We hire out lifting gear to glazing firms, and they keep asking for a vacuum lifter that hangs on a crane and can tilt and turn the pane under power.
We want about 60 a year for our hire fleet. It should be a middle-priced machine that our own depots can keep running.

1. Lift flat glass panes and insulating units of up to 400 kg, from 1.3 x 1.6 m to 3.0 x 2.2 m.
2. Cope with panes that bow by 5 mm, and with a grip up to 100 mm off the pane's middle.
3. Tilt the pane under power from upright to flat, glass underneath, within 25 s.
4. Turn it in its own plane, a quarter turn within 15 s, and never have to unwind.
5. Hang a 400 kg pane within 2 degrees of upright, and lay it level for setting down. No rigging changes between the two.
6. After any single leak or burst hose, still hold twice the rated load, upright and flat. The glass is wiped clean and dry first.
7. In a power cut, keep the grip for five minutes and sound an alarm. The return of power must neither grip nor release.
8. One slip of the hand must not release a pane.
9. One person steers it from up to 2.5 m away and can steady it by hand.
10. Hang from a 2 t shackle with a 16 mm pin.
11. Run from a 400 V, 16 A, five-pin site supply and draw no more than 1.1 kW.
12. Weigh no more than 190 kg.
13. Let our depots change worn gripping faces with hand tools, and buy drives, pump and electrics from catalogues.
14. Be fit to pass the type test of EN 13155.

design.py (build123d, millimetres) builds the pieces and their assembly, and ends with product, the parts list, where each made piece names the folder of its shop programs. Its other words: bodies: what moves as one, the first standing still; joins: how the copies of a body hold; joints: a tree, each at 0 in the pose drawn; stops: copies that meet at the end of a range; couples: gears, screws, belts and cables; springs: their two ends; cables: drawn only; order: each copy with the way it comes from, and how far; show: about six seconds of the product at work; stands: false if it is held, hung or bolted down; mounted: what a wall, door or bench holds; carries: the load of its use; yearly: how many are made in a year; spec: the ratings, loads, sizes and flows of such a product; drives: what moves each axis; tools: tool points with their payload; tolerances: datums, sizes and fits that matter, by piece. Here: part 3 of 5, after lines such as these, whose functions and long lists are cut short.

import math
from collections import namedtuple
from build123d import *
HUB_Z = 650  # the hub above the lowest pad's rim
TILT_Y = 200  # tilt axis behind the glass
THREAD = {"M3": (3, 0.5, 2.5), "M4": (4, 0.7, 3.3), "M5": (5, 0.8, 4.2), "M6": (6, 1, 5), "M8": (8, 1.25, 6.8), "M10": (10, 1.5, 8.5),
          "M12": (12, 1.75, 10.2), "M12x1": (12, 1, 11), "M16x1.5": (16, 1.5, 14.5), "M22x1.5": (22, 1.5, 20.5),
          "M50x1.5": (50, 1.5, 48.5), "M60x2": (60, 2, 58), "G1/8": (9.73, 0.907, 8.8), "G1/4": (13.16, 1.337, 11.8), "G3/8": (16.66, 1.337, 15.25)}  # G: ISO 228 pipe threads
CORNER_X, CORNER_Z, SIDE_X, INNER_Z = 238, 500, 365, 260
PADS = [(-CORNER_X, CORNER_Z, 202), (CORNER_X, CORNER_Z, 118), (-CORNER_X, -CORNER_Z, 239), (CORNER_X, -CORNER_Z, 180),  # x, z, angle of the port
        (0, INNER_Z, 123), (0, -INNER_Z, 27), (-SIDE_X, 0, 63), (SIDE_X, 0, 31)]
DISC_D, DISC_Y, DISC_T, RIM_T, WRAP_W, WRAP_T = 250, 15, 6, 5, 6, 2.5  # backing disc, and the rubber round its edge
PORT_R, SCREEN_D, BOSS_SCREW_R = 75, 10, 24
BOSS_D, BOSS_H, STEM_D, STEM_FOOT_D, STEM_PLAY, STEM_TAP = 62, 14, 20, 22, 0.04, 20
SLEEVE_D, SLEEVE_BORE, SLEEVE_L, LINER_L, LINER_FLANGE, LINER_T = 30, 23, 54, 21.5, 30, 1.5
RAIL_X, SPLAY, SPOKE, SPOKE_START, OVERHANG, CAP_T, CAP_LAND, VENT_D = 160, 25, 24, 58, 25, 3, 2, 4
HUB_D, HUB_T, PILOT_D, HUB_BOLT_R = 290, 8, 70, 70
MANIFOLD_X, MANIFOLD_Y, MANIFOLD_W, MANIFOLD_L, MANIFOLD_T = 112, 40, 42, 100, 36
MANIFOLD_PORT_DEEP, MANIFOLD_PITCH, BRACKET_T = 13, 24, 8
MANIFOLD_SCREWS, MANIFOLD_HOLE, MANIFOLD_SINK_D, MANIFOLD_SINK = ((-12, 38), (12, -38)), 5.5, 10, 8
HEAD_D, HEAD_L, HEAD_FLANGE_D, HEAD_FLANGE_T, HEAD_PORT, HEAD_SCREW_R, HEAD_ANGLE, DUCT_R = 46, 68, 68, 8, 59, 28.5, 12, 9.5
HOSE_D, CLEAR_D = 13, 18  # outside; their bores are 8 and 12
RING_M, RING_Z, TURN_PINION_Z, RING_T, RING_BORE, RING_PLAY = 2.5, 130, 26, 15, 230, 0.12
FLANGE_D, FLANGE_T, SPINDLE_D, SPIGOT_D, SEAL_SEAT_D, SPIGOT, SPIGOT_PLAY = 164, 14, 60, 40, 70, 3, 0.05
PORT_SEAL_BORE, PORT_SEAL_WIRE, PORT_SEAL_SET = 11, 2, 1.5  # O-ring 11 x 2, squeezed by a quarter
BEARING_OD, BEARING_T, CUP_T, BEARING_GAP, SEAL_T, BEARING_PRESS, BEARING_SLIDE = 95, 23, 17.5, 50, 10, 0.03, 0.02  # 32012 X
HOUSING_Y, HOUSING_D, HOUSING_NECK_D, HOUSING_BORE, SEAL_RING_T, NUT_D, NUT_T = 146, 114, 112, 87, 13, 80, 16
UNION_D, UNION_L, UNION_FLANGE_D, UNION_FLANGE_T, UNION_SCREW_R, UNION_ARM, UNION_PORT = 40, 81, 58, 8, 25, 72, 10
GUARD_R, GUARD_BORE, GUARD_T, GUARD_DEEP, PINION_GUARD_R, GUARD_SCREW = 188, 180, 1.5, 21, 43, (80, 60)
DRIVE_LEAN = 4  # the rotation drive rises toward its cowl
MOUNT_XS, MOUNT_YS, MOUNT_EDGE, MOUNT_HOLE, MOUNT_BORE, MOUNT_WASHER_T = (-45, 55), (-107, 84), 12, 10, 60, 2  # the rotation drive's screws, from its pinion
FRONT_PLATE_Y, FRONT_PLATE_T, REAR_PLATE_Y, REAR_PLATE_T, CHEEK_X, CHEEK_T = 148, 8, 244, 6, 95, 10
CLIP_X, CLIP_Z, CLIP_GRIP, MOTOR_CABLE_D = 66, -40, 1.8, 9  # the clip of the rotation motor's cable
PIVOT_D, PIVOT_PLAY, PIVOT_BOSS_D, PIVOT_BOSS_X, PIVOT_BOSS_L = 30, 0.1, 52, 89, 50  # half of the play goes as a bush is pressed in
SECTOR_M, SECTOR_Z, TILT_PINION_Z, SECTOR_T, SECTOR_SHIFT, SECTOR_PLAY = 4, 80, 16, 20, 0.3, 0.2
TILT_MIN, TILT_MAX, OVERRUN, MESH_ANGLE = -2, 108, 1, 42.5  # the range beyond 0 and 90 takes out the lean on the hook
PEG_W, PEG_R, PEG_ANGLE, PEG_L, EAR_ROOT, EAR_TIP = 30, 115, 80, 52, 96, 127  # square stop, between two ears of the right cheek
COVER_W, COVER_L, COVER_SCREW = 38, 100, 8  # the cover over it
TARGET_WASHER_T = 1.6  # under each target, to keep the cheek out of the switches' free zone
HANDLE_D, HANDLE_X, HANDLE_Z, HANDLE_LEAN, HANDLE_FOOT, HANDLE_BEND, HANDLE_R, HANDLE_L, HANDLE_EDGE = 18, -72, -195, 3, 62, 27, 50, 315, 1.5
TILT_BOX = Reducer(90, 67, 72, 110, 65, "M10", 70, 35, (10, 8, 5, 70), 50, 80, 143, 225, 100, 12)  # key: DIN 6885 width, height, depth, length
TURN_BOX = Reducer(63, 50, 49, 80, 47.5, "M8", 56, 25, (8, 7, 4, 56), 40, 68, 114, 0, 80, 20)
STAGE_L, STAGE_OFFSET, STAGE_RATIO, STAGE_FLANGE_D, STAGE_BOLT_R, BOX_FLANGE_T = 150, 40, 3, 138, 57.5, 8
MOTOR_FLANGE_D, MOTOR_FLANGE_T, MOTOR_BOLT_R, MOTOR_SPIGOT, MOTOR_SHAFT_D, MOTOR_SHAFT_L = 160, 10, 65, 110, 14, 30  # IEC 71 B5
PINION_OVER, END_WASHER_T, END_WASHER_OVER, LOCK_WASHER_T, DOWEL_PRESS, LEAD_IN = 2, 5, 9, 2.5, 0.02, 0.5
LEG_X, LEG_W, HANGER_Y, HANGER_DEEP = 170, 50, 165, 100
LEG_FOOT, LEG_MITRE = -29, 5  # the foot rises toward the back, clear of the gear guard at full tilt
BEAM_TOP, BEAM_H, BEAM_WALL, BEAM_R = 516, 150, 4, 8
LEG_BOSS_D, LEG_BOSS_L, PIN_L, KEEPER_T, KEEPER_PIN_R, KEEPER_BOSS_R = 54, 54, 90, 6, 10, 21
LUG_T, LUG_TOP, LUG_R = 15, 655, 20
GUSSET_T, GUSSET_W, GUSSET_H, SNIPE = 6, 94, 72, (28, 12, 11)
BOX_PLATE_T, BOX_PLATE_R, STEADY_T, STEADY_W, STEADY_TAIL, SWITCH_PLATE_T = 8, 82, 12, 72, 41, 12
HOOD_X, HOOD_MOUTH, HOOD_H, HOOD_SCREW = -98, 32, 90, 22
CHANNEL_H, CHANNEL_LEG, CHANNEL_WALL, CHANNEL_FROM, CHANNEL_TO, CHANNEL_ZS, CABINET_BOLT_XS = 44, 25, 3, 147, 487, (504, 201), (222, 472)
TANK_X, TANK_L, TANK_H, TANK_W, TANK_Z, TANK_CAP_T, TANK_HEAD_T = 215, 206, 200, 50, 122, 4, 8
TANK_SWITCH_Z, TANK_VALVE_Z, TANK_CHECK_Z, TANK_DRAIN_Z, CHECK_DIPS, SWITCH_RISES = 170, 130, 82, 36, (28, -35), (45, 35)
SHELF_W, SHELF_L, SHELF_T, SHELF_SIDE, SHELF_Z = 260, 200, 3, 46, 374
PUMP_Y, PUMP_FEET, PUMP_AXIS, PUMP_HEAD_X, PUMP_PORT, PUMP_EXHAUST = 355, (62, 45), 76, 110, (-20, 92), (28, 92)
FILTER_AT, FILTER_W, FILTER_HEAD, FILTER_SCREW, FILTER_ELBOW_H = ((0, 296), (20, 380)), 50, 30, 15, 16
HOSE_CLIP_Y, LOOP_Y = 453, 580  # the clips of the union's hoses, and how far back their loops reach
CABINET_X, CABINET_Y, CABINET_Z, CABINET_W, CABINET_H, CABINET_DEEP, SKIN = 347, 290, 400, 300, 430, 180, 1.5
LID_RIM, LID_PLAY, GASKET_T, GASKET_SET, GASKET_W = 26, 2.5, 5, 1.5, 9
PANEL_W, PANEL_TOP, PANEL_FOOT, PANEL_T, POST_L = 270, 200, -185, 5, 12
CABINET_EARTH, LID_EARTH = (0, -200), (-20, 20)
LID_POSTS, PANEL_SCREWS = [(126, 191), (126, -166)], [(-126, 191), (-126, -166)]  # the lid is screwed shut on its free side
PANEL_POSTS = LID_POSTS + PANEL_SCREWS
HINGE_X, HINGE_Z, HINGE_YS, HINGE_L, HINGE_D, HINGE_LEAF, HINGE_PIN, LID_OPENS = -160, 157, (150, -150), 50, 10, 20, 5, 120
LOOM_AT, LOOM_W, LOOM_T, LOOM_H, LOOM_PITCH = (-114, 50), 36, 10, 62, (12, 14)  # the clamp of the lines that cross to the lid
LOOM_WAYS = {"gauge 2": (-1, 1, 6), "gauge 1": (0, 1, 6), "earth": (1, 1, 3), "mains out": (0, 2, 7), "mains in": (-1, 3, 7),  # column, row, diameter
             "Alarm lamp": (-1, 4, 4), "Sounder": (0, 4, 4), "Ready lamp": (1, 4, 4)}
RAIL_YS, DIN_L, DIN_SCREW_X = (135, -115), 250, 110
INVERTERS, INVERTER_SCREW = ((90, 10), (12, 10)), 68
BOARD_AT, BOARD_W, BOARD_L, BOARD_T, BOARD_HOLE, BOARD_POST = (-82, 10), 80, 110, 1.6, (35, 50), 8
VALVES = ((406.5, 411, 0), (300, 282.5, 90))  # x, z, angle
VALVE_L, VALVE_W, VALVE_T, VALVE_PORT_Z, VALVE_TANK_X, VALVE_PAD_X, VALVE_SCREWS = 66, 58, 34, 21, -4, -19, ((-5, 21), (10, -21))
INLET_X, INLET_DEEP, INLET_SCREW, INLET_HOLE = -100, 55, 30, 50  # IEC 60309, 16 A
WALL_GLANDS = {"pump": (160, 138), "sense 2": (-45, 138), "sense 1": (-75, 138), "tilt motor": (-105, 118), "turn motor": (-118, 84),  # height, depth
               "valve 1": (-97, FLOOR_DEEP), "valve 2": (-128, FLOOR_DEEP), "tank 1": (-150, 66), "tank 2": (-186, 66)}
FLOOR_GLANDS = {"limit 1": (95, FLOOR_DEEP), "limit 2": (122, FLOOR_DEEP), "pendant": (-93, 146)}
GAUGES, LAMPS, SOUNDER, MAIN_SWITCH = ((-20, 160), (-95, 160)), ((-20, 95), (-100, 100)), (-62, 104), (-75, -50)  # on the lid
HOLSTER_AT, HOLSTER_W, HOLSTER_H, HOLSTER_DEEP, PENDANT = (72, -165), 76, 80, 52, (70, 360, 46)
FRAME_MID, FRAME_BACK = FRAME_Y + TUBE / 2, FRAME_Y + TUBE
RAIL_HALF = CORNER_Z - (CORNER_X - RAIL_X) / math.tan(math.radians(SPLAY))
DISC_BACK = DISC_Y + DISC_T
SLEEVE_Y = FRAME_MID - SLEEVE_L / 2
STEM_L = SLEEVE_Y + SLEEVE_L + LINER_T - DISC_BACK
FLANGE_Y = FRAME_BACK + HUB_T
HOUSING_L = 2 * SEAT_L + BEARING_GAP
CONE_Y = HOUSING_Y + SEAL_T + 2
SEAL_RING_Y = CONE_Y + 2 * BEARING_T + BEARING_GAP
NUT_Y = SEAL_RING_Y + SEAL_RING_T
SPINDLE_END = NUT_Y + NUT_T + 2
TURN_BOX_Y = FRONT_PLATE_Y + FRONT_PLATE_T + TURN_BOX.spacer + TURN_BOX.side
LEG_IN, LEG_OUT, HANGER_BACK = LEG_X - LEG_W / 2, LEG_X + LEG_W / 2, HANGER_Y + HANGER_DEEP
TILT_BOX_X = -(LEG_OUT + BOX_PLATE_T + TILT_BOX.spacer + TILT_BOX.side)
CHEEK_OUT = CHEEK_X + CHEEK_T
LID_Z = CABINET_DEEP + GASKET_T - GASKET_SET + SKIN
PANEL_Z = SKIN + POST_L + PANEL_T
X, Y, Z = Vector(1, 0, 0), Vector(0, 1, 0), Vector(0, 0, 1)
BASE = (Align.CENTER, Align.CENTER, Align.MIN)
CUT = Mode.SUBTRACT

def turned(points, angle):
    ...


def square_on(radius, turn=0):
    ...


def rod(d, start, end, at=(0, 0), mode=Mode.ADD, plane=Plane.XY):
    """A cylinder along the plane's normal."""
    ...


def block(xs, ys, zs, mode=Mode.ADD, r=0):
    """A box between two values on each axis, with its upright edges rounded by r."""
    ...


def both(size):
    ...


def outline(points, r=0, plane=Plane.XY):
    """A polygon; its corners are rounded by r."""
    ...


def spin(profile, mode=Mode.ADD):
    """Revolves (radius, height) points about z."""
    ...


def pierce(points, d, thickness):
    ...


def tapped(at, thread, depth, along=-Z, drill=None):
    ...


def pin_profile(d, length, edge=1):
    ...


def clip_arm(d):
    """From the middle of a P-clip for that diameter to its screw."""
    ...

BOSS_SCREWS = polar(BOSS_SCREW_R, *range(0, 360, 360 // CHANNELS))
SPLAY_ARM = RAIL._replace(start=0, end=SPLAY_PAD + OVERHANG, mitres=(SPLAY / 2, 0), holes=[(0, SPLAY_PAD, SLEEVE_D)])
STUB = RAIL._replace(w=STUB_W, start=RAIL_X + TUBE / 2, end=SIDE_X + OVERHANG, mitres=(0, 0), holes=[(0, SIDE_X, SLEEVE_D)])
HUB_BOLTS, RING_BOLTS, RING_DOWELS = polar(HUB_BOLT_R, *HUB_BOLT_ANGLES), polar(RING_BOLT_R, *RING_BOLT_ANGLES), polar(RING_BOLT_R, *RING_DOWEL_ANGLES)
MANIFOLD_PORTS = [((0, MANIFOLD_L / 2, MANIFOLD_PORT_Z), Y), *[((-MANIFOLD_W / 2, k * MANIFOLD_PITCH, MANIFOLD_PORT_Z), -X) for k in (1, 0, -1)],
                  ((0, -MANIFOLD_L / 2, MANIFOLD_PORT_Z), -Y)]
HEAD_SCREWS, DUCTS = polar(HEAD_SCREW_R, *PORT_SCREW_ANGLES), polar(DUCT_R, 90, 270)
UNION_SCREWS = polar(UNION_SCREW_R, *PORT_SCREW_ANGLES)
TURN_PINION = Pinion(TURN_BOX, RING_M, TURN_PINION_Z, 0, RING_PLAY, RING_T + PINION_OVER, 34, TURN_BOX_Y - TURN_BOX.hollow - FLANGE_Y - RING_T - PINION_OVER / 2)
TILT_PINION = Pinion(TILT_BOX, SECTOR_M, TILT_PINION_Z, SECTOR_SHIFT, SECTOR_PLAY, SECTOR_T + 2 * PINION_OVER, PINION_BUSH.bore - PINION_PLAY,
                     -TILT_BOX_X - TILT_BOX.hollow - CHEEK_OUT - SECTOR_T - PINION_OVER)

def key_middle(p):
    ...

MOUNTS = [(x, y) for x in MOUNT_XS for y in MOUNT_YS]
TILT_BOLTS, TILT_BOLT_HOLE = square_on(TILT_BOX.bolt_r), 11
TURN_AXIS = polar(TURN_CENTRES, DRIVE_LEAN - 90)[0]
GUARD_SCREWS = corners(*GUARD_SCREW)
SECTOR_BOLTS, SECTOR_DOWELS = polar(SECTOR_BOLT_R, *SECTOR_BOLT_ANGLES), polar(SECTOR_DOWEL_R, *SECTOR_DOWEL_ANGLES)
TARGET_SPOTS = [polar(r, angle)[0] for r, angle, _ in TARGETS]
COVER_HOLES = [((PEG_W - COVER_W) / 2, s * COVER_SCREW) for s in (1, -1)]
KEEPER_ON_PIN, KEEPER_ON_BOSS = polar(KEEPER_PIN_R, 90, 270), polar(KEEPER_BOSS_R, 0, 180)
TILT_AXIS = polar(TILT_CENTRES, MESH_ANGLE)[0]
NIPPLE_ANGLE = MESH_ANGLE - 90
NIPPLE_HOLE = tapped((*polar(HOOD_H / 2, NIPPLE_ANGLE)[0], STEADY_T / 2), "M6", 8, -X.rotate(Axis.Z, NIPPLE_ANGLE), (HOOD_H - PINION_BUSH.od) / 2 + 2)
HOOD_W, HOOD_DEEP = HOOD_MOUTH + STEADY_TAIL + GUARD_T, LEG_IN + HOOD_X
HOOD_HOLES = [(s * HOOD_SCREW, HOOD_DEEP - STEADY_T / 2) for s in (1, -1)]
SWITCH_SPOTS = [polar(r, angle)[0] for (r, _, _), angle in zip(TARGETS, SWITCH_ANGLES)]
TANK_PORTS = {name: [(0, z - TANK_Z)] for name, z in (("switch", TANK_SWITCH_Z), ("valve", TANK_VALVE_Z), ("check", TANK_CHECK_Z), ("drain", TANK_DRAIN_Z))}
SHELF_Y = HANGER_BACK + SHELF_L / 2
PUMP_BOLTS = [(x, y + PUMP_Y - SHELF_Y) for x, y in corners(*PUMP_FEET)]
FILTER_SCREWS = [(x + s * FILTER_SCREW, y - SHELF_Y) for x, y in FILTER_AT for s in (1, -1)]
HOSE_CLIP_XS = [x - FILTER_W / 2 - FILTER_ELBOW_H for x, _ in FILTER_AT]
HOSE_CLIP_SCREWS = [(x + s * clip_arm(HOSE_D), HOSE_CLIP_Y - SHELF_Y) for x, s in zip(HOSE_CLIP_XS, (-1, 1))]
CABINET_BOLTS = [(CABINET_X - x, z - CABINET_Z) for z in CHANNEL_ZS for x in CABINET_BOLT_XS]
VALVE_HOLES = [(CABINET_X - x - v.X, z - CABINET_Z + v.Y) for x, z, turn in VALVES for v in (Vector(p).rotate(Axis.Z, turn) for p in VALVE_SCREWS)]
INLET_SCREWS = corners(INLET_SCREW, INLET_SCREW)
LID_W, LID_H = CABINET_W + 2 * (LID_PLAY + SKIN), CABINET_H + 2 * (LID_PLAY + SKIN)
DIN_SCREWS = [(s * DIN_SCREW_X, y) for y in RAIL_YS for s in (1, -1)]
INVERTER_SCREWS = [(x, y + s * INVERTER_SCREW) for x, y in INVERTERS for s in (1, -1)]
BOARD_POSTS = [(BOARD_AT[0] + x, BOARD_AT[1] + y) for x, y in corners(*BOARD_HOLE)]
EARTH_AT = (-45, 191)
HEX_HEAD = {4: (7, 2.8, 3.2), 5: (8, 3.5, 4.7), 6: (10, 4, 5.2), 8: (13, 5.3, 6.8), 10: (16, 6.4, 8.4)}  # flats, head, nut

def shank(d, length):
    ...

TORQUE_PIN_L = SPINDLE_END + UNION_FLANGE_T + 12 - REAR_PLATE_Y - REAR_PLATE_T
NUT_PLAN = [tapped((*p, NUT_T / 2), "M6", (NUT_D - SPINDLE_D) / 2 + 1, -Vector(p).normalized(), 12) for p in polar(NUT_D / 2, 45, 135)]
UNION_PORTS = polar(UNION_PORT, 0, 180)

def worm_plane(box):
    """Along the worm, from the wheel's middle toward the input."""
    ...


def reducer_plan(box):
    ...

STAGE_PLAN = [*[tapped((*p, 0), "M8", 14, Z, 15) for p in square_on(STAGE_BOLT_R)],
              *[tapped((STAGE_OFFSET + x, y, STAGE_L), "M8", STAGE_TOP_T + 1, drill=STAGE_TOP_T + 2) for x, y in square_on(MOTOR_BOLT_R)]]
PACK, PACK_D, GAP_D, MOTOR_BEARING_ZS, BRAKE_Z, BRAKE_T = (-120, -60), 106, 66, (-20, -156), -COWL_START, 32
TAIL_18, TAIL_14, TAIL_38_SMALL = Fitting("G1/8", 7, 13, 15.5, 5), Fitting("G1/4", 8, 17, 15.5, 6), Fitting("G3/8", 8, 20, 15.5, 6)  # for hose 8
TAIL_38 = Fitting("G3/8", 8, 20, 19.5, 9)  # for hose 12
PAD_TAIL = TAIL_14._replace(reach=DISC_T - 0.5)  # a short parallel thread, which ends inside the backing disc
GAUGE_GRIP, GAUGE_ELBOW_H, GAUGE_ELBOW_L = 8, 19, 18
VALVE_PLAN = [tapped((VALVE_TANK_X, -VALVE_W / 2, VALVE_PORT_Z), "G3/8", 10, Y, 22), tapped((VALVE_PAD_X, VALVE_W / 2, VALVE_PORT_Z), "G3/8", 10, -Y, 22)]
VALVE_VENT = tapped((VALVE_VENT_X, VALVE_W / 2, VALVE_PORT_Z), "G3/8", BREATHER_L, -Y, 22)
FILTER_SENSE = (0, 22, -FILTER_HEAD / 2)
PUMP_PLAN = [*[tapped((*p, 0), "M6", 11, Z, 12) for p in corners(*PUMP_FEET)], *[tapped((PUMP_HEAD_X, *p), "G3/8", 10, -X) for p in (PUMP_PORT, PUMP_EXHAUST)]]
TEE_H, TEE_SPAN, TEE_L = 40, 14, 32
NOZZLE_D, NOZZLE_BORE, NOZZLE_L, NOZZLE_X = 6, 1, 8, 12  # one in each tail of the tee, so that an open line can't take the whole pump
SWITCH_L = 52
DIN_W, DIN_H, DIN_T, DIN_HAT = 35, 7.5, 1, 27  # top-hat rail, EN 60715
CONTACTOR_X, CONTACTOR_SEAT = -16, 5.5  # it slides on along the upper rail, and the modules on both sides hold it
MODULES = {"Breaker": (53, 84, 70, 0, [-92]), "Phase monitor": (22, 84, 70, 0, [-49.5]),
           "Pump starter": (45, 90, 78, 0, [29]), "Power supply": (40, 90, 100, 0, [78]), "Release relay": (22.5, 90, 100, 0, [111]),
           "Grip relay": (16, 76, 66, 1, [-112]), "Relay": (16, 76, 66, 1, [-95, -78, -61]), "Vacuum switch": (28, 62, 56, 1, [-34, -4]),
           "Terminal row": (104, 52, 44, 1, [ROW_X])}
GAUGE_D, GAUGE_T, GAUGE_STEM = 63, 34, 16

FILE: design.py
def make_gauge_case():
    with BuildPart() as case:
        spin([(0, -GAUGE_STEM), (6.58, -GAUGE_STEM), (6.58, 0), (11, 0), (11, 6), (GAUGE_D / 2 - 1, 6), (GAUGE_D / 2 - 1, GAUGE_T - 8), (GAUGE_D / 2 + 1, GAUGE_T - 8),
              (GAUGE_D / 2 + 1, GAUGE_T),
              (GAUGE_D / 2 - 3, GAUGE_T), (GAUGE_D / 2 - 3, GAUGE_T - 6), (0, GAUGE_T - 6)])
        rod(4, -GAUGE_STEM, 0, mode=CUT)
    return case.part


def make_gauge_dial():
    with BuildPart() as dial:
        rod(GAUGE_D - 6, 0, 1)
        rod(2, 1, 3)
        with PolarLocations(GAUGE_D / 2 - 8, 11, -45, 297):
            Box(6, 1, 2, align=(Align.CENTER, Align.CENTER, Align.CENTER), mode=CUT)
    return dial.part


def make_gauge_pointer():
    with BuildPart() as pointer:
        rod(6, 0, 2)
        extrude(outline([(-8, -1.5), (23, -0.4), (23, 0.4), (-8, 1.5)], plane=Plane.XY.offset(1)), 1)
        pierce([(0, 0)], 2, 2)
    return pointer.part


LAMP_BEHIND = 40


def make_panel_lamp(high):
    """A lamp or sounder for a 22 mm hole."""
    with BuildPart() as lamp:
        spin([(0, -LAMP_BEHIND), (9.5, -LAMP_BEHIND), (9.5, -16), (11, -16), (11, 0), (14.5, 0), (14.5, high - 3), (11, high), (0, high)])
    return lamp.part


MAIN_SWITCH_H, MAIN_SWITCH_DEEP = 52, 56


def make_main_switch():
    with BuildPart() as switch:
        block(both(46), both(MAIN_SWITCH_H), (-SKIN - MAIN_SWITCH_DEEP, -SKIN), r=4)
        rod(22, -SKIN, 8)
    return switch.part


def make_switch_knob():
    with BuildPart() as knob:
        block(both(64), both(64), (0, 10), r=6)
        rod(42, 10, 16)
        block(both(12), both(52), (16, 34), r=5)
        rod(22, 0, 9, mode=CUT)
    return knob.part


PENDANT_KEYS, STOP_BUTTON = [*[(x, y) for y in (215, 183) for x in (-15, 15)], (0, 140)], (0, 262)  # tilt up and down, turn left and right, grip
# The two release keys lie in wells, over 260 apart as ISO 13851 asks of a two-hand control; the holster covers the lower one.
RELEASE_KEYS, WELL_D, WELL_DEEP = [(0, 22), (0, 308)], 26, 8


def make_pendant():
    """Stands on y = 0, its back on z = 0."""
    width, high, deep = PENDANT
    with BuildPart() as pendant:
        block(both(width), (0, high - 30), (0, deep), r=8)
        with Locations(Plane((0, high - 30, deep / 2), z_dir=Y)):
            Cone(16, 7, 30, align=BASE)
        for at in RELEASE_KEYS:
            rod(WELL_D, deep - WELL_DEEP, deep, at, CUT)
    return pendant.part


def make_pendant_key():
    with BuildPart() as key:
        spin(pin_profile(22, 5))
    return key.part


def make_stop_button():
    with BuildPart() as button:
        spin([(0, 0), (13, 0), (13, 10), (20, 12), (20, 18), (14, 22), (0, 22)])
    return button.part


# ---------------------------------------------------------------- bought: the lid's hinges and loom clamp
# z is the pin's axis; the cabinet's wall and the lid's rim lie toward +x, and the lid opens from +x toward +y.
HINGE_WALL, HINGE_RIM, LEAF_T = -CABINET_W / 2 - HINGE_X, -LID_W / 2 - HINGE_X, 3


def make_hinge_base():
    """A fork with a heel, on which the leaf stops when the lid is open."""
    heel = turned([(HINGE_RIM - LEAF_T, 3), (HINGE_RIM - LEAF_T, 18)], LID_OPENS)
    with BuildPart() as base:
        extrude(outline([(HINGE_WALL, -22), (HINGE_WALL, -2), (0, 0), *heel, (-6, -22)]), HINGE_L / 2, both=True)
        rod(HINGE_D, *both(HINGE_L))
        rod(HINGE_D + 0.6, *both(HINGE_LEAF + 0.2), mode=CUT)
        rod(HINGE_PIN, *both(HINGE_L), mode=CUT)
    return base.part


def make_hinge_leaf():
    with BuildPart() as leaf:
        rod(HINGE_D, *both(HINGE_LEAF))
        block((HINGE_RIM - LEAF_T, HINGE_RIM), (1, 22), both(HINGE_LEAF))
        rod(HINGE_PIN + 0.1, *both(HINGE_LEAF), mode=CUT)
    return leaf.part


def make_hinge_pin():
    with BuildPart() as pin:
        spin([(0, 2), (3.5, 2), (4, 1.5), (4, 0), *shank(HINGE_PIN, HINGE_L)])
    return pin.part


def loom_way(name, y=0):
    column, row, _ = LOOM_WAYS[name]
    return column * LOOM_PITCH[0], y, 4 - row * LOOM_PITCH[1]


def make_loom_clamp():
    """Grips each line on the lid's side of its loop, so that no terminal takes the bending."""
    with BuildPart() as clamp:
        block(both(LOOM_W), both(LOOM_W), (-3, 0), r=3)
        block(both(LOOM_W), both(LOOM_T), (-LOOM_H, -3))
        for name, (_, _, d) in LOOM_WAYS.items():
            with Locations(loom_way(name)):
                Cylinder(d / 2, LOOM_T, rotation=(90, 0, 0), mode=CUT)
    return clamp.part


# ---------------------------------------------------------------- where each copy stands
def spot(x, y, z, axis=Z, across=X):
    return Plane((x, y, z + HUB_Z), x_dir=across, z_dir=axis).location


def front(y, x=0, z=0):
    """As seen from the glass: own x to the right, y up, z toward the glass."""
    return spot(x, y, z, -Y, X)


def rear(y, x=0, z=0):
    """As seen from behind: own x to the right, y up, z away from the glass."""
    return spot(x, y, z, Y, -X)


def side(x, back=0, z=0):
    """As seen from the right: own x back from the tilt axis, y up, z to the right."""
    return spot(x, TILT_Y + back, z, X, Y)


def along(x, z, angle):
    """A frame tube that leans by angle from the upright."""
    return spot(x, FRAME_MID, z, Z.rotate(Axis.Y, angle), X.rotate(Axis.Y, angle))


def facing(origin, axis, across):
    return Plane(origin, x_dir=across, z_dir=axis).location


FLIP = Rot(180, 0, 0)


def on(places, points=((0, 0),), z=0, flip=False):
    """Each of the points at height z on each of the places; flip turns the piece over."""
    places = places if isinstance(places, list) else [places]
    return [place * Pos(*p, z) * (FLIP if flip else Pos()) for place in places for p in points]


def each_with(places, *moves):
    return [place * move for place in places for move in moves]


def meshing(angle, wheel, pinion):
    """How far a pinion at that angle is turned, so that its gap takes the wheel's tooth."""
    return angle + 180 + 180 / pinion + angle * wheel / pinion


CENTRE = Pos(0, FRAME_MID, HUB_Z)
QUARTERS = [CENTRE * Rot(*turn) * CENTRE.inverse() for turn in ((0, 0, 0), (0, 0, 180), (180, 0, 0), (0, 180, 0))]
HALVES = [QUARTERS[0], QUARTERS[3]]
PIVOT = Pos(0, TILT_Y, HUB_Z)
SIDES = [Pos(), PIVOT * Rot(0, 180, 0) * PIVOT.inverse()]  # right, then left

PAD_AT = [rear(0, x, z) * Rot(0, 0, 180 - angle) for x, z, angle in PADS]
PAD_HOSE_ANGLES = (-50, -112, 112, 50, 12, 112, -25, 165)  # the way each elbow points, as seen from the glass
SPLAYS, SPOKES, STUBS = each_with(QUARTERS, along(RAIL_X, RAIL_HALF, SPLAY)), each_with(QUARTERS, along(0, 0, SPOKE)), each_with(HALVES, along(0, 0, 90))
HUB = front(FLANGE_Y)
SPINDLE = rear(FLANGE_Y)
MANIFOLDS = each_with(HALVES[::-1], front(MANIFOLD_Y + MANIFOLD_T, MANIFOLD_X))  # left, then right
HEAD = front(FRAME_BACK) * Rot(0, 0, HEAD_ANGLE)
UNION = rear(SPINDLE_END)
ROTOR = UNION * Rot(0, 0, -HEAD_ANGLE)
BEARINGS = [front(CONE_Y + BEARING_T), rear(SEAL_RING_Y - BEARING_T)]
GUARD = front(FRONT_PLATE_Y)

TURN_BOX_AT = front(TURN_BOX_Y, *TURN_AXIS) * Rot(0, 0, DRIVE_LEAN)
TILT_BOX_AT = side(TILT_BOX_X, *TILT_AXIS) * Rot(0, 0, 90)
BOXES = ((TILT_BOX, TILT_BOX_AT), (TURN_BOX, TURN_BOX_AT))
WORMS = [at * worm_plane(box).location * Rot(0, 0, box.clock) for box, at in BOXES]
STAGES = [worm * Pos(0, 0, box.inlet) for worm, (box, _) in zip(WORMS, BOXES)]
MOTORS = each_with(STAGES, facing((STAGE_OFFSET, 0, STAGE_L), -Z, -Y))
TILT_SHAFT = side(PINION_OVER - CHEEK_OUT, *TILT_AXIS) * Rot(0, 0, meshing(MESH_ANGLE, SECTOR_Z, TILT_PINION_Z)) * FLIP
TURN_SHAFT = front(FLANGE_Y - PINION_OVER / 2, *TURN_AXIS) * Rot(0, 0, meshing(DRIVE_LEAN - 90, RING_Z, TURN_PINION_Z)) * FLIP
SHAFTS = ((TILT_PINION, TILT_SHAFT), (TURN_PINION, TURN_SHAFT))
SHAFT_ENDS = [at * Pos(0, 0, key_middle(p) + p.box.hollow) for p, at in SHAFTS]
BOX_PLATE, STEADY = side(-LEG_OUT - BOX_PLATE_T, *TILT_AXIS), side(-LEG_IN, *TILT_AXIS)
HOOD = side(HOOD_X, *TILT_AXIS) * Rot(0, 0, MESH_ANGLE) * Pos(HOOD_W / 2 - HOOD_MOUTH, 0) * FLIP
CLIP = spot(CLIP_X, REAR_PLATE_Y + REAR_PLATE_T, CLIP_Z, Y, X)
PEG = side(LEG_IN - PEG_L) * Rot(0, 0, PEG_ANGLE) * Pos(PEG_R, 0)
COVER = PEG * Pos((COVER_W - PEG_W) / 2, 0, -GUARD_T)
KEEPERS = each_with(SIDES, side(LEG_X + LEG_BOSS_L / 2))
SWITCH_X = CHEEK_OUT + TARGET_WASHER_T + HEX_HEAD[8][1] + 2  # the limit switches look at two bolt heads from 2 mm

TANKS = [spot(TANK_X + TANK_CAP_T + TANK_L, HANGER_Y + (k + 0.5) * TANK_W, TANK_Z, X, Y) for k in (0, 1)]
CHANNELS_AT = [front(CABINET_Y, 0, z) for z in CHANNEL_ZS]
SHELF = spot(0, SHELF_Y, SHELF_Z)
PUMP = spot(0, PUMP_Y, SHELF_Z + SHELF_T)
FILTERS = [spot(x, y, SHELF_Z) for x, y in FILTER_AT]
HOSE_CLIPS = [spot(x, HOSE_CLIP_Y, SHELF_Z, -Z, s * X) for x, s in zip(HOSE_CLIP_XS, (-1, 1))]
CABINET = rear(CABINET_Y, CABINET_X, CABINET_Z)
LID = CABINET * Pos(0, 0, LID_Z)
PANEL = CABINET * Pos(0, 0, PANEL_Z)
VALVES_AT = [front(CABINET_Y, x, z) * Rot(0, 0, turn) for x, z, turn in VALVES]
INLET = CABINET * facing((INLET_X, CABINET_H / 2, INLET_DEEP), Y, X)
GLAND_SPOTS = {**{name: facing((CABINET_W / 2, y, z), X, Y) for name, (y, z) in WALL_GLANDS.items()},
               **{name: facing((x, -CABINET_H / 2, z), -Y, X) for name, (x, z) in FLOOR_GLANDS.items()}}
GLANDS = each_with([CABINET], *GLAND_SPOTS.values())
HINGES = [CABINET * facing((HINGE_X, y, HINGE_Z), -Y, X) for y in HINGE_YS]
HOLSTER = LID * Pos(*HOLSTER_AT)
EARTH_STUDS = [CABINET * Pos(*CABINET_EARTH), LID * Pos(*LID_EARTH) * Rot(0, 180, 0)]
EARTHS = [PANEL * Pos(*EARTH_AT) * Rot(0, 0, 180), *on(EARTH_STUDS, z=SKIN)]
PENDANT_AT = HOLSTER * Pos(0, SKIN - HOLSTER_H / 2, 1)

AT = {
    # pads
    "Pad rubber": PAD_AT,
    "Backing disc": on(PAD_AT, z=DISC_Y),
    "Pad boss": on(PAD_AT, z=DISC_BACK),
    "Pad stem": on(PAD_AT, z=DISC_BACK),
    "Boss screw": on(PAD_AT, BOSS_SCREWS, DISC_Y, True),
    "Pad screw": on(PAD_AT, z=DISC_Y, flip=True),
    "Inlet screen": on(PAD_AT, [(PORT_R, 0)], DISC_Y - 3),
    "Pad elbow": [at * Pos(PORT_R, 0, DISC_BACK) * Rot(0, 0, pad[2] - way) for at, pad, way in zip(PAD_AT, PADS, PAD_HOSE_ANGLES)],
    "Pad spring": on(PAD_AT, z=DISC_BACK + BOSS_H),
    "Stem washer": on(PAD_AT, z=DISC_BACK + STEM_L),
    "Stem screw": on(PAD_AT, z=DISC_BACK + STEM_L + 3),
    "Sleeve": on(PAD_AT, z=SLEEVE_Y),
    "Stem liner": [*on(PAD_AT, z=SLEEVE_Y, flip=True), *on(PAD_AT, z=SLEEVE_Y + SLEEVE_L)],
    # pad frame
    "Rail": each_with(HALVES, along(RAIL_X, 0, 0)),
    "Splay arm": SPLAYS,
    "Spoke": SPOKES,
    "Cross tube": each_with(HALVES, along(0, INNER_Z, 90)),
    "Stub": STUBS,
    "Tube cap": [*on(SPLAYS, z=SPLAY_ARM.end), *on(SPOKES, z=SPOKE_START - CAP_T)],

    "Stub cap": on(STUBS, z=STUB.end),
    "Hub disc": [HUB],
    "Manifold bracket": on(MANIFOLDS, z=-BRACKET_T),
    "Manifold": MANIFOLDS,
    "Manifold screw": on(MANIFOLDS, MANIFOLD_SCREWS, MANIFOLD_T - MANIFOLD_SINK),
    "Manifold tail": each_with(MANIFOLDS, *[facing(at, out, X if out.Y else Z) for at, out in MANIFOLD_PORTS]),
    "Hose tie": [along(-RAIL_X, -203, 0), along(RAIL_X, -219, 0)],
    "Rail tie": [along(RAIL_X, z, 0) * Rot(0, 0, 180) for z in (176, 76)],
    # rotation joint
    "Gear ring": on(HUB, z=-RING_T),
    "Ring bolt": on(HUB, RING_BOLTS, HUB_T),
    "Ring dowel": on(HUB, RING_DOWELS, HUB_T - 20),
    "Spindle": [SPINDLE],
    "Hub bolt": on(HUB, HUB_BOLTS, HUB_T),
    "Port head": [HEAD],
    "Head screw": on(HEAD, HEAD_SCREWS, HEAD_FLANGE_T),
    "Head tail": [HEAD * facing((0, s * HEAD_D / 2, HEAD_PORT), s * Y, s * X) for s in (1, -1)],
    "Port seal": on([HEAD, ROTOR], DUCTS, SPIGOT + PORT_SEAL_SET / 2),
    "Bearing cup": BEARINGS,
    "Bearing cone": BEARINGS,
    "Lip seal": [rear(HOUSING_Y), front(HOUSING_Y + HOUSING_L)],
    "Seal ring": [rear(SEAL_RING_Y)],
    "Spindle nut": [rear(NUT_Y)],
    "Locking screw": [rear(NUT_Y) * facing(hole["at"], -Vector(hole["along"]), Z) for hole in NUT_PLAN],
    "Union rotor": [ROTOR],
    "Union housing": [UNION],
    "Union screw": on(ROTOR, UNION_SCREWS, UNION_FLANGE_T),
    "Union tail": [UNION * Pos(*p, UNION_L) * Rot(0, 0, turn) for p, turn in zip(UNION_PORTS, (0, 180))],
    "Torque pin": [rear(REAR_PLATE_Y + REAR_PLATE_T, 0, -UNION_ARM)],
    "Torque nut": [front(REAR_PLATE_Y, 0, -UNION_ARM)],
    "Guard plate": [GUARD],
    "Guard band": [GUARD * Pos(0, 0, GUARD_T) * Rot(0, 0, DRIVE_LEAN - 90)],
    "Pinion band": [GUARD * Pos(*TURN_AXIS, GUARD_T) * Rot(0, 0, DRIVE_LEAN + 90)],
    "Pinion cover": [GUARD * Pos(*TURN_AXIS, GUARD_T + GUARD_DEEP) * Rot(0, 0, DRIVE_LEAN + 90)],
    "Guard screw": on(GUARD, GUARD_SCREWS, GUARD_T),
    # carrier
    "Front plate": [front(FRONT_PLATE_Y + FRONT_PLATE_T)],
    "Rear plate": [front(REAR_PLATE_Y + REAR_PLATE_T)],
    "Bearing housing": [rear(HOUSING_Y)],
    "Sector cheek": [side(-CHEEK_OUT)],
    "Stop cheek": [side(CHEEK_X)],
    "Pivot boss": each_with(SIDES, side(PIVOT_BOSS_X)),
    "Pivot bush": each_with(SIDES, side(PIVOT_BOSS_X + PIVOT_BOSS_L)),
    "Cable clip": [CLIP],
    "Clip liner": [CLIP],
    "Clip screw": on(CLIP, [(clip_arm(MOTOR_CABLE_D), 0)], CLIP_GRIP),
    "Target washer": on(side(CHEEK_OUT), TARGET_SPOTS),
    "Target bolt": on(side(CHEEK_OUT), TARGET_SPOTS, TARGET_WASHER_T),
    "Handle": [front(FRONT_PLATE_Y + FRONT_PLATE_T + HANDLE_D / 2, HANDLE_X, HANDLE_Z) * Rot(0, 0, -90 - HANDLE_LEAN) * Rot(-90, 0, 0)],
    "Sector": [side(-CHEEK_OUT - SECTOR_T)],
    "Sector bolt": on(side(-CHEEK_OUT - SECTOR_T), SECTOR_BOLTS, flip=True),
    "Sector dowel": on(side(-CHEEK_OUT - SECTOR_T), SECTOR_DOWELS),
    # drives: tilt first, then rotation
    "Tilt pinion": [TILT_SHAFT],
    "Turn pinion": [TURN_SHAFT],
    "End washer": SHAFT_ENDS,
    "Lock washer": on(SHAFT_ENDS, z=END_WASHER_T),
    "End screw": on(SHAFT_ENDS, z=END_WASHER_T + LOCK_WASHER_T),
    "Tilt spacer": on(BOX_PLATE, flip=True),
    "Turn spacer": on(TURN_BOX_AT, z=TURN_BOX.side),
    "Tilt box bolt": on(BOX_PLATE, TILT_BOLTS, BOX_PLATE_T),
    "Turn box bolt": on(TURN_BOX_AT, square_on(TURN_BOX.bolt_r), TURN_BOX.side + TURN_BOX.spacer),
    "Mount washer": on(TURN_BOX_AT, MOUNTS, TURN_BOX.side, True),
    "Mount screw": on(TURN_BOX_AT, MOUNTS, TURN_BOX.side - MOUNT_WASHER_T, True),
    "Stage case": STAGES,
    "Stage wheel": STAGES,
    "Stage pinion": each_with(STAGES, Pos(STAGE_OFFSET, 0) * Rot(0, 0, -90)),
    "Stage bolt": on(STAGES, square_on(STAGE_BOLT_R), -BOX_FLANGE_T, True),
    **{f"Motor {part}": MOTORS for part in ("housing", "lid", "cowl", "stator", "rotor", "brake")},
    "Motor bearing": each_with(MOTORS, *[Pos(0, 0, z) for z in MOTOR_BEARING_ZS]),
    "Motor bolt": on(MOTORS, square_on(MOTOR_BOLT_R), -MOTOR_FLANGE_T, True),
    # hanger
    "Beam": [spot(0, HANGER_Y + HANGER_DEEP / 2, BEAM_TOP - BEAM_H / 2, X, Y)],
    "Beam cap": [spot(x, HANGER_Y + HANGER_DEEP / 2, BEAM_TOP - BEAM_H / 2, X, Y) for x in (LEG_OUT, -LEG_OUT - CAP_T)],
    "Leg": [spot(x, HANGER_Y + HANGER_DEEP / 2, 0, Z, Y) for x in (LEG_X, -LEG_X)],
    "Leg cap": [spot(x, HANGER_Y + HANGER_DEEP / 2, LEG_FOOT, Z, Y) * Rot(0, -LEG_MITRE, 0) * Pos(0, 0, -CAP_T) for x in (LEG_X, -LEG_X)],
    "Lug": [side(-LUG_T / 2)],
    "Gusset": [spot(s * LUG_T / 2, y + s * GUSSET_T / 2, BEAM_TOP, -s * Y, s * X) for y in (HANGER_Y + BEAM_R + 4, HANGER_BACK - BEAM_R - 4) for s in (1, -1)],
    "Leg boss": each_with(SIDES, side(LEG_X - LEG_BOSS_L / 2)),
    "Pivot pin": each_with(SIDES, side(LEG_X + LEG_BOSS_L / 2 - PIN_L)),
    "Keeper": KEEPERS,
    "Grease nipple": [*on(KEEPERS, z=KEEPER_T), STEADY * facing(NIPPLE_HOLE["at"], -Vector(NIPPLE_HOLE["along"]), Z)],
    "Keeper screw": on(KEEPERS, KEEPER_ON_PIN + KEEPER_ON_BOSS, KEEPER_T),
    "Gearbox plate": [BOX_PLATE],
    "Steady plate": [STEADY],
    "Pinion bush": on(STEADY * Rot(0, 0, NIPPLE_ANGLE), z=STEADY_T),
    "Pinion hood": [HOOD],
    "Hood screw": [HOOD * facing((HOOD_W / 2, *at), X, Y) for at in HOOD_HOLES],
    "Switch plate": [side(LEG_IN - SWITCH_PLATE_T)],
    "Stop peg": [PEG],
    "Stop cover": [COVER],
    "Cover screw": on(COVER, COVER_HOLES, flip=True),
    "Limit switch": on(side(SWITCH_X), SWITCH_SPOTS),
    "Switch nut": [*on(side(LEG_IN), SWITCH_SPOTS), *on(side(LEG_IN - SWITCH_PLATE_T), SWITCH_SPOTS, flip=True)],
    "Cabinet channel": CHANNELS_AT,
    # vacuum supply
    "Tank": on(TANKS, z=-TANK_L),
    "Tank cap": on(TANKS, z=-TANK_L - TANK_CAP_T),
    "Tank head": TANKS,
    "Drain plug": on(TANKS, TANK_PORTS["drain"], TANK_HEAD_T),
    "Check valve": [at * Rot(0, 0, -dip) for at, dip in zip(on(TANKS, TANK_PORTS["check"], TANK_HEAD_T), CHECK_DIPS)],
    "Tank elbow": each_with(on(TANKS[0], TANK_PORTS["valve"], TANK_HEAD_T), Rot(0, 0, 90)),
    "Tank tail": on(TANKS[1], TANK_PORTS["valve"], TANK_HEAD_T),
    "Tank switch": [at * Rot(0, 0, rise) for at, rise in zip(on(TANKS, TANK_PORTS["switch"], TANK_HEAD_T), SWITCH_RISES)],
    "Pump shelf": [SHELF],
    "Pump": [PUMP],
    "Pump bolt": on(SHELF, PUMP_BOLTS, flip=True),
    "Pump tee": [PUMP * facing((PUMP_HEAD_X, *PUMP_PORT), X, -Z)],
    "Pump nozzle": each_with([PUMP * facing((PUMP_HEAD_X, *PUMP_PORT), X, -Z)], *[facing((NOZZLE_X, s * TEE_SPAN, TEE_H), X, Z) for s in (1, -1)]),
    "Silencer": [PUMP * facing((PUMP_HEAD_X, *PUMP_EXHAUST), X, -Z)],
    "Filter head": FILTERS,
    "Filter bowl": on(FILTERS, z=-FILTER_HEAD),
    "Filter element": on(FILTERS, z=-FILTER_HEAD, flip=True),
    "Filter screw": on(SHELF, FILTER_SCREWS, SHELF_T),
    "Filter tail": each_with(FILTERS, facing((FILTER_W / 2, 0, -FILTER_HEAD / 2), X, -Z)),
    "Filter elbow": each_with(FILTERS, facing((-FILTER_W / 2, 0, -FILTER_HEAD / 2), -X, Y)),
    "Hose clip": HOSE_CLIPS,
    "Hose clip liner": HOSE_CLIPS,
    "Hose clip screw": on(SHELF, HOSE_CLIP_SCREWS, -CLIP_GRIP, True),
    "Hose clip nut": on(SHELF, HOSE_CLIP_SCREWS, SHELF_T),
    "Sense fitting": each_with(FILTERS, facing(FILTER_SENSE, Y, X)),
    **{f"Valve {part}": VALVES_AT for part in ("body", "foot", "coil")},
    "Valve screw": on(VALVES_AT, VALVE_SCREWS, VALVE_T - 4),
    "Valve nut": on(CABINET, VALVE_HOLES, SKIN),
    "Valve elbow": [VALVES_AT[0] * facing(hole["at"], -Vector(hole["along"]), way) for hole, way in zip(VALVE_PLAN, (X, -X))],
    "Breather": each_with(VALVES_AT, facing(VALVE_VENT["at"], Y, X)),
    "Valve tail": [VALVES_AT[1] * facing(hole["at"], -Vector(hole["along"]), X) for hole in VALVE_PLAN],
    # cabinet
    "Cabinet": [CABINET],
    "Cabinet bolt": on(CABINET, CABINET_BOLTS, SKIN + 0.8),
    "Cabinet washer": [*on(CABINET, CABINET_BOLTS, SKIN), *on(CABINET, CABINET_BOLTS[:2], -CHANNEL_WALL, True)],
    "Cabinet nut": on(CABINET, CABINET_BOLTS[:2], -CHANNEL_WALL - 0.8, True),
    "Weld nut": on(CABINET, CABINET_BOLTS[2:], -CHANNEL_WALL, True),  # the tanks shut the lower channel
    "Hinge base": HINGES,
    "Hinge leaf": HINGES,
    "Loom clamp": [CABINET * Pos(*LOOM_AT, LID_Z - SKIN)],
    "Hinge pin": on(HINGES, z=-HINGE_L / 2, flip=True),
    "Lid screw": on(LID, LID_POSTS),
    "Cabinet lid": [LID * Rot(0, 180, 0)],
    "Lid gasket": on(LID, z=-SKIN - GASKET_T),
    "Panel post": on(CABINET, PANEL_POSTS, SKIN),
    "Post screw": on(CABINET, PANEL_POSTS, flip=True),
    "Lid post": on(PANEL, LID_POSTS),
    "Panel screw": on(PANEL, PANEL_SCREWS),
    "Mounting panel": on(PANEL, z=-PANEL_T),
    "Din rail": on(PANEL, [(0, y) for y in RAIL_YS]),
    "Rail screw": on(PANEL, DIN_SCREWS, DIN_T),
    **{name: on(PANEL, [(x, RAIL_YS[rail]) for x in xs]) for name, (_, _, _, rail, xs) in MODULES.items()},
    "Contactor": on(PANEL, [(CONTACTOR_X, RAIL_YS[0])], DIN_H - CONTACTOR_SEAT),
    "Inverter": on(PANEL, INVERTERS),
    "Inverter screw": on(PANEL, INVERTER_SCREWS, 3),
    "Earth washer": EARTHS,
    "Earth lug": on(EARTHS, z=0.5),
    "Earth screw": on(EARTHS[:1], z=1.3),
    "Earth stud": EARTH_STUDS,
    "Earth nut": on(EARTHS[1:], z=1.3),
    "Board post": on(PANEL, BOARD_POSTS),
    "Alarm board": on(PANEL, [BOARD_AT], BOARD_POST),
    "Board screw": on(PANEL, BOARD_POSTS, BOARD_POST + BOARD_T),
    **{f"Inlet {part}": [INLET] for part in ("base", "body", "cap")},
    "Inlet screw": on(INLET, INLET_SCREWS, 6),
    "Inlet nut": on(INLET, INLET_SCREWS, -SKIN, True),
    "Gland": GLANDS,
    "Gland nut": on(GLANDS, z=-SKIN, flip=True),
    "Gauge case": on(LID, GAUGES),
    "Gauge dial": on(LID, GAUGES, GAUGE_T - 6),
    "Gauge pointer": each_with(on(LID, GAUGES, GAUGE_T - 5), Rot(0, 0, -45)),
    "Gauge nut": on(LID, GAUGES, -SKIN, True),
    "Gauge elbow": each_with(on(LID, GAUGES, GAUGE_GRIP - GAUGE_STEM, True), Rot(0, 0, 150)),
    "Ready lamp": on(LID, LAMPS[:1]),
    "Alarm lamp": on(LID, LAMPS[1:]),
    "Sounder": on(LID, [SOUNDER]),
    "Lamp nut": on(LID, [*LAMPS, SOUNDER], -SKIN, True),
    "Main switch": on(LID, [MAIN_SWITCH]),
    "Switch knob": on(LID, [MAIN_SWITCH]),
    "Holster": [HOLSTER * Pos(0, 0, HOLSTER_DEEP) * Rot(0, 180, 0)],
    "Pendant": [PENDANT_AT],
    "Pendant key": [*on(PENDANT_AT, PENDANT_KEYS, PENDANT[2]), *on(PENDANT_AT, RELEASE_KEYS, PENDANT[2] - WELL_DEEP)],
    "Stop button": on(PENDANT_AT, [STOP_BUTTON], PENDANT[2]),
}
for axis_name, (box, box_at), (pinion, shaft_at), worm_at in zip(("Tilt", "Turn"), BOXES, SHAFTS, WORMS):
    scale_k = box.centres / TILT_BOX.centres
    AT[f"{axis_name} case"] = [box_at]
    AT[f"{axis_name} wheel"] = on(shaft_at, z=key_middle(pinion))
    AT[f"{axis_name} wheel bearing"] = [box_at * Pos(0, 0, z) for z in (12 - box.side, box.side - 27)]
    AT[f"{axis_name} worm"] = [worm_at]
    AT[f"{axis_name} worm bearing"] = [worm_at * Pos(0, 0, -88 * scale_k), worm_at * Pos(0, 0, box.inlet - 22 - 14 * scale_k)]
    AT[f"{axis_name} key"] = [shaft_at * facing((box.bore / 2 - box.key[2], 0, key_middle(pinion)), X, Z)]


def placed(name, piece):
    return [place * piece for place in AT[name]]


# ---------------------------------------------------------------- the product's lists
YELLOW, PALE, SILVER, S355 = "#f2e01a paint", "#dcdde2 paint", "#b9babd paint", "structural steel S355"
TAPER = "taper roller bearing 32012, 60 x 95 x 23"
UNION_NAME = "rotary union for vacuum, two passages: G1/8 in the housing, O-ring ports in the rotor's flange"
TILT_NAME, TURN_NAME = "worm reducer size 90, 100:1, bore 35", "worm reducer size 63, 80:1, bore 25"
STAGE_NAME = "helical pre-stage gearbox 3:1, IEC 71 B5"
MOTOR_NAME = "IEC induction brake motor 71 B5, 0.25 kW, 1370 rpm, 400 V 0.8 A, spring brake 4 N m"
TAIL_NAME = "hose tail G3/8, hose 12, with seal and worm clip"
CLIP_NAME, HOSE_CLIP_NAME = [f"P-clip {d} mm, band 12 wide, rubber-lined steel, M5" for d in (MOTOR_CABLE_D, HOSE_D)]
FILTER_NAME = "vacuum filter G3/8 with clear bowl"
VALVE_NAME = "bistable vacuum solenoid valve 3/2, G3/8, one coil 24 V DC 5 W, thrown by a pulse of either polarity"
INLET_NAME = "panel inlet IEC 60309, 16 A 400 V, five pins, with cap"
GAUGE_NAME = "vacuum gauge 63 mm, -1 to 0 bar, rear port G1/4"
SWITCH_NAME = "main switch 16 A, 3-pole, with padlockable front, central fixing 22 mm"
PENDANT_NAME = "pendant station 24 V, five buttons, two sunk two-hand buttons and emergency stop"


def made(name, material, finish):
    return {"folder": name.lower().replace(" ", "_"), "material": material, "finish": finish}


def bought(name, material, finish, grams, **more):
    return {"bought": name, "material": material, "finish": finish, "grams": grams, **more}


def thread(size, male, start, end):
    return {"male": male, "d": THREAD[size][0], "pitch": THREAD[size][1], "from": [0, 0, start], "to": [0, 0, end]}


def taps(plan):
    return [{"male": False, "d": h["tap"], "pitch": h["pitch"], "from": h["at"], "to": list(Vector(h["at"]) + Vector(h["along"]) * h["tap_depth"])} for h in plan if "tap" in h]


def fitting(name, kind, grams, reach=None):
    return bought(name, "brass", "nickel", grams, threads=[thread(kind.thread, True, 0, -(reach or kind.reach))])


def each(*names):
    return [f"{name}-{k + 1}" for name in names for k in range(len(AT[name]))]


def share(k, of, *names):
    """The k-th of so many equal shares of each name's copies."""
    return [copy for name in names for copy in each(name)[k * len(AT[name]) // of:(k + 1) * len(AT[name]) // of]]


def point(place, x=0, y=0, z=0):
    return [round(v, 2) for v in (place * Pos(x, y, z)).position]


def way(place, direction=Z):
    return [round(v, 5) for v in (place * Pos(direction)).position - place.position]


PIECES = {
    "Pad rubber": made("Pad rubber", "rubber EPDM", "#1c2c28 rubber"),
    "Backing disc": made("Backing disc", "aluminium 6061-T6", "aluminium"),
    "Pad boss": made("Pad boss", "aluminium 6061-T6", "aluminium"),
    "Pad stem": made("Pad stem", "stainless steel 431", "stainless steel"),  # tempered to yield at 600 N/mm2 or more
    "Boss screw": bought("button head sealing screw M4 x 16, O-ring under its head", "stainless steel 304", "chrome", 2, threads=[thread("M4", True, 0, -16)]),
    "Pad screw": bought("button head sealing screw M8 x 20, O-ring under its head, locking patch", "stainless steel 304", "chrome", 10, threads=[thread("M8", True, 0, -20)]),
    "Inlet screen": bought("press-in inlet screen 10 x 3", "stainless steel 304", "stainless steel", 1),
    "Pad elbow": fitting(f"swivel elbow hose tail G1/4 x {PAD_TAIL.reach}, O-ring under its hexagon, hose 8, with worm clip", PAD_TAIL, 36),
    "Pad spring": made("Pad spring", "stainless steel 304", "stainless steel"),
    "Stem washer": bought("washer DIN 440 M8, 9 x 28 x 3", "mild steel S235", "zinc steel", 13),
    "Stem screw": bought("button head screw M8 x 20, 10.9, locking patch", "bolt steel 23MnB4", "zinc steel", 10, threads=[thread("M8", True, 0, -20)]),
    "Sleeve": made("Sleeve", S355, YELLOW),
    "Stem liner": bought("flanged plain bush 20 x 23 x 21.5, flange 30, plastic", "filled pa6 with solid lubricant", "dark grey plastic", 3.8),
    "Rail": made("Rail", S355, YELLOW),
    "Splay arm": made("Splay arm", S355, YELLOW),
    "Spoke": made("Spoke", S355, YELLOW),
    "Cross tube": made("Cross tube", S355, YELLOW),
    "Stub": made("Stub", S355, YELLOW),
    "Tube cap": made("Tube cap", S355, YELLOW),
    "Stub cap": made("Stub cap", S355, YELLOW),
    "Hub disc": made("Hub disc", S355, YELLOW),
    "Manifold bracket": made("Manifold bracket", S355, YELLOW),
    "Manifold": made("Manifold", "aluminium 6061-T6", "aluminium"),
    "Manifold screw": {"bought": "ISO4762 M5x35"},
    "Manifold tail": fitting("hose tail G1/4, hose 8, with seal and worm clip", TAIL_14, 28),
    "Hose tie": bought("cable tie 4.8 x 300", "PA6", "black plastic", 2, flexible=True),
    "Rail tie": bought("cable tie 4.8 x 250", "PA6", "black plastic", 2, flexible=True),
    "Gear ring": made("Gear ring", "alloy steel 42CrMo4", YELLOW),
    "Ring bolt": {"bought": "ISO7380 M8x20", "finish": YELLOW},
    "Ring dowel": {"bought": "ISO2338 8x20"},
    "Spindle": made("Spindle", "alloy steel 42CrMo4", "blackened steel"),
    "Hub bolt": {"bought": "ISO4762 M12x20", "finish": YELLOW},
    "Port head": made("Port head", "aluminium 6061-T6", "aluminium"),
    "Head screw": {"bought": "ISO4762 M4x16"},
    "Head tail": fitting("hose tail R1/8, hose 8, with worm clip", TAIL_18, 20),
    "Port seal": {"bought": f"ORING {PORT_SEAL_BORE}x{PORT_SEAL_WIRE}", "material": "rubber NBR"},
    "Bearing cup": bought(TAPER, "bearing steel 100Cr6", "ground steel", 200),
    "Bearing cone": bought(TAPER, "bearing steel 100Cr6", "ground steel", 390),
    "Lip seal": bought("rotary shaft seal 70 x 95 x 10, type A, nbr", "rubber NBR", "black rubber", 45),
    "Seal ring": made("Seal ring", "steel C45", "blackened steel"),
    "Spindle nut": bought("slotted bearing nut M60x2, for two locking screws", "steel C45", "zinc steel", 240, threads=[thread("M60x2", False, 0, NUT_T), *taps(NUT_PLAN)]),
    "Locking screw": {"bought": "ISO4026 M6x10"},
    "Union rotor": bought(UNION_NAME, "stainless steel 303", "stainless steel", 300),
    "Union housing": bought(UNION_NAME, "aluminium", "aluminium", 190, threads=taps([tapped((*p, UNION_L), "G1/8", 8) for p in UNION_PORTS])),
    "Union screw": {"bought": "ISO4762 M4x16"},
    "Union tail": fitting("hose tail G1/8, hose 8, with seal and worm clip", TAIL_18, 20),
    "Torque pin": bought(f"shoulder screw ISO 7379 10 x {TORQUE_PIN_L}, M8", "alloy steel 42CrMo4", "blackened steel", 48, threads=[thread("M8", True, 0, -13)]),
    "Torque nut": {"bought": "ISO4032 M8"},
    "Guard plate": made("Guard plate", "steel DC01", YELLOW),
    "Guard band": made("Guard band", "steel DC01", YELLOW),
    "Pinion band": made("Pinion band", "steel DC01", YELLOW),
    "Pinion cover": made("Pinion cover", "steel DC01", YELLOW),
    "Guard screw": {"bought": "ISO7380 M5x8"},
    "Front plate": made("Front plate", S355, YELLOW),
    "Rear plate": made("Rear plate", S355, YELLOW),
    "Bearing housing": made("Bearing housing", S355, YELLOW),
    "Sector cheek": made("Sector cheek", S355, YELLOW),
    "Stop cheek": made("Stop cheek", S355, YELLOW),
    "Pivot boss": made("Pivot boss", S355, YELLOW),
    "Pivot bush": made("Pivot bush", "phosphor bronze", "bronze"),
    "Stop peg": made("Stop peg", S355, YELLOW),
    "Stop cover": made("Stop cover", "steel DC01", YELLOW),
    "Cover screw": {"bought": "ISO7380 M5x10"},
    "Target washer": {"bought": "ISO7089 M8"},
    "Target bolt": {"bought": "ISO4017 M8x10"},
    "Handle": made("Handle", S355, YELLOW),
    "Cable clip": bought(CLIP_NAME, "zinc steel", "zinc steel", 5.2),
    "Clip liner": bought(CLIP_NAME, "rubber", "black rubber", 1, flexible=True),
    "Clip screw": {"bought": "ISO7380 M5x8"},
    "Sector": made("Sector", "alloy steel 42CrMo4", "blackened steel"),
    "Sector bolt": {"bought": "ISO4762 M10x30"},
    "Sector dowel": bought("slotted spring pin ISO 8752 10 x 30, heavy duty, 70 kN", "spring steel", "blackened steel", 11),
    "Tilt pinion": made("Tilt pinion", "alloy steel 42CrMo4", "blackened steel"),
    "Turn pinion": made("Turn pinion", "alloy steel 42CrMo4", "blackened steel"),
    "End washer": made("End washer", S355, "zinc steel"),
    "End screw": {"bought": "ISO4017 M10x25"},
    "Lock washer": bought("wedge lock washer pair M10", "spring steel", "zinc steel", 3),
    "Tilt spacer": made("Tilt spacer", S355, YELLOW),
    "Turn spacer": made("Turn spacer", "aluminium 6061-T6", YELLOW),
    "Tilt box bolt": {"bought": "ISO4762 M10x35"},
    "Turn box bolt": {"bought": "ISO10642 M8x30"},
    "Mount washer": bought("wedge lock washer pair M8, wide", "stainless steel 316", "stainless steel", 2),
    "Mount screw": {"bought": "ISO4762 M8x30"},
    "Tilt case": bought(TILT_NAME, "aluminium A380", SILVER, 6200, threads=taps(reducer_plan(TILT_BOX))),
    "Tilt wheel": bought(TILT_NAME, "phosphor bronze", "bronze", 4000),
    "Tilt wheel bearing": bought(TILT_NAME, "bearing steel 100Cr6", "ground steel", 400),
    "Tilt worm": bought(TILT_NAME, "case-hardening steel 16MnCr5", "ground steel", 1300),
    "Tilt worm bearing": bought(TILT_NAME, "bearing steel 100Cr6", "ground steel", 130),
    "Tilt key": bought("parallel key DIN 6885 A 10 x 8 x 70", "steel C45", "steel", 42),
    "Turn case": bought(TURN_NAME, "aluminium A380", SILVER, 2900, threads=taps(reducer_plan(TURN_BOX))),
    "Turn wheel": bought(TURN_NAME, "phosphor bronze", "bronze", 1800),
    "Turn wheel bearing": bought(TURN_NAME, "bearing steel 100Cr6", "ground steel", 190),
    "Turn worm": bought(TURN_NAME, "case-hardening steel 16MnCr5", "ground steel", 600),
    "Turn worm bearing": bought(TURN_NAME, "bearing steel 100Cr6", "ground steel", 70),
    "Turn key": bought("parallel key DIN 6885 A 8 x 7 x 56", "steel C45", "steel", 24),
    "Stage case": bought(STAGE_NAME, "aluminium A380", "#85868a paint", 1600, threads=taps(STAGE_PLAN)),
    "Stage wheel": bought(STAGE_NAME, "case-hardening steel 16MnCr5", "ground steel", 550),
    "Stage pinion": bought(STAGE_NAME, "case-hardening steel 16MnCr5", "ground steel", 220),
    "Stage bolt": {"bought": "ISO4017 M8x20"},
    "Motor housing": bought(MOTOR_NAME, "aluminium A380", SILVER, 1500),
    "Motor lid": bought(MOTOR_NAME, "PA6-GF30", "black plastic", 70),
    "Motor cowl": bought(MOTOR_NAME, "steel DC01", SILVER, 180),
    "Motor stator": bought(MOTOR_NAME, "electrical steel M400-50A", "copper", 2500),
    "Motor rotor": bought(MOTOR_NAME, "steel C45", "steel", 1500),
    "Motor brake": bought(MOTOR_NAME, "mild steel S235", "blackened steel", 850),
    "Motor bearing": bought(MOTOR_NAME, "bearing steel 100Cr6", "ground steel", 45),
    "Motor bolt": {"bought": "ISO4017 M8x20"},
    "Beam": made("Beam", S355, YELLOW),
    "Beam cap": made("Beam cap", S355, YELLOW),
    "Leg": made("Leg", S355, YELLOW),
    "Leg cap": made("Leg cap", S355, YELLOW),
    "Lug": made("Lug", S355, YELLOW),
    "Gusset": made("Gusset", S355, YELLOW),
    "Leg boss": made("Leg boss", S355, YELLOW),
    "Pivot pin": made("Pivot pin", "alloy steel 42CrMo4", "blackened steel"),
    "Keeper": made("Keeper", S355, "zinc steel"),
    "Keeper screw": {"bought": "ISO7380 M5x16"},
    "Grease nipple": bought("grease nipple M6, DIN 71412 A, straight", "zinc steel", "zinc steel", 3.1, threads=[thread("M6", True, 0, -5.5)]),
    "Gearbox plate": made("Gearbox plate", S355, YELLOW),
    "Steady plate": made("Steady plate", S355, YELLOW),
    "Pinion bush": made("Pinion bush", "phosphor bronze", "bronze"),
    "Pinion hood": made("Pinion hood", "steel DC01", YELLOW),
    "Hood screw": {"bought": "ISO7380 M5x10"},
    "Switch plate": made("Switch plate", S355, YELLOW),
    "Limit switch": bought("inductive limit switch M12, 4 mm, 24 V, PNP, normally closed", "brass", "nickel", 30, threads=[thread("M12x1", True, 4, SWITCH_L - 8)]),
    "Switch nut": bought("lock nut M12x1", "brass", "nickel", 4, threads=[thread("M12x1", False, 0, 4)]),
    "Cabinet channel": made("Cabinet channel", S355, YELLOW),
    "Tank": made("Tank", S355, YELLOW),
    "Tank cap": made("Tank cap", S355, YELLOW),
    "Tank head": made("Tank head", S355, YELLOW),
    "Drain plug": fitting("drain plug G1/4 with seal", TAIL_14, 22),
    "Check valve": fitting("vacuum check valve G3/8 with swivel elbow hose tail, hose 8, with worm clip", TAIL_38_SMALL, 90),
    "Tank elbow": fitting("long elbow hose tail R3/8, hose 12, with worm clip", TAIL_38, 80),
    "Tank tail": fitting(TAIL_NAME, TAIL_38, 42),
    "Tank switch": bought("vacuum switch G1/8, swivel body with lead, 24 V 2 A, closes at 65 kPa, opens at 72", "PA6-GF30", "black plastic", 35,
                          threads=[thread("G1/8", True, 0, -TAIL_18.reach)]),
    "Pump shelf": made("Pump shelf", "mild steel S235", YELLOW),
    "Pump": bought("dry vane vacuum pump 4 m3/h, 85 kPa, 400 V 180 W", "aluminium A380", "grey paint", 7000, threads=taps(PUMP_PLAN)),
    "Pump bolt": {"bought": "ISO4017 M6x12"},
    "Pump tee": fitting("branch tee G3/8 with two hose tails, hose 8, with worm clips", TAIL_38, 120),
    "Pump nozzle": bought(f"press-in nozzle {NOZZLE_D} x {NOZZLE_L}, bore {NOZZLE_BORE}", "brass", "brass", 2),
    "Silencer": fitting("exhaust silencer G3/8", TAIL_38, 30),
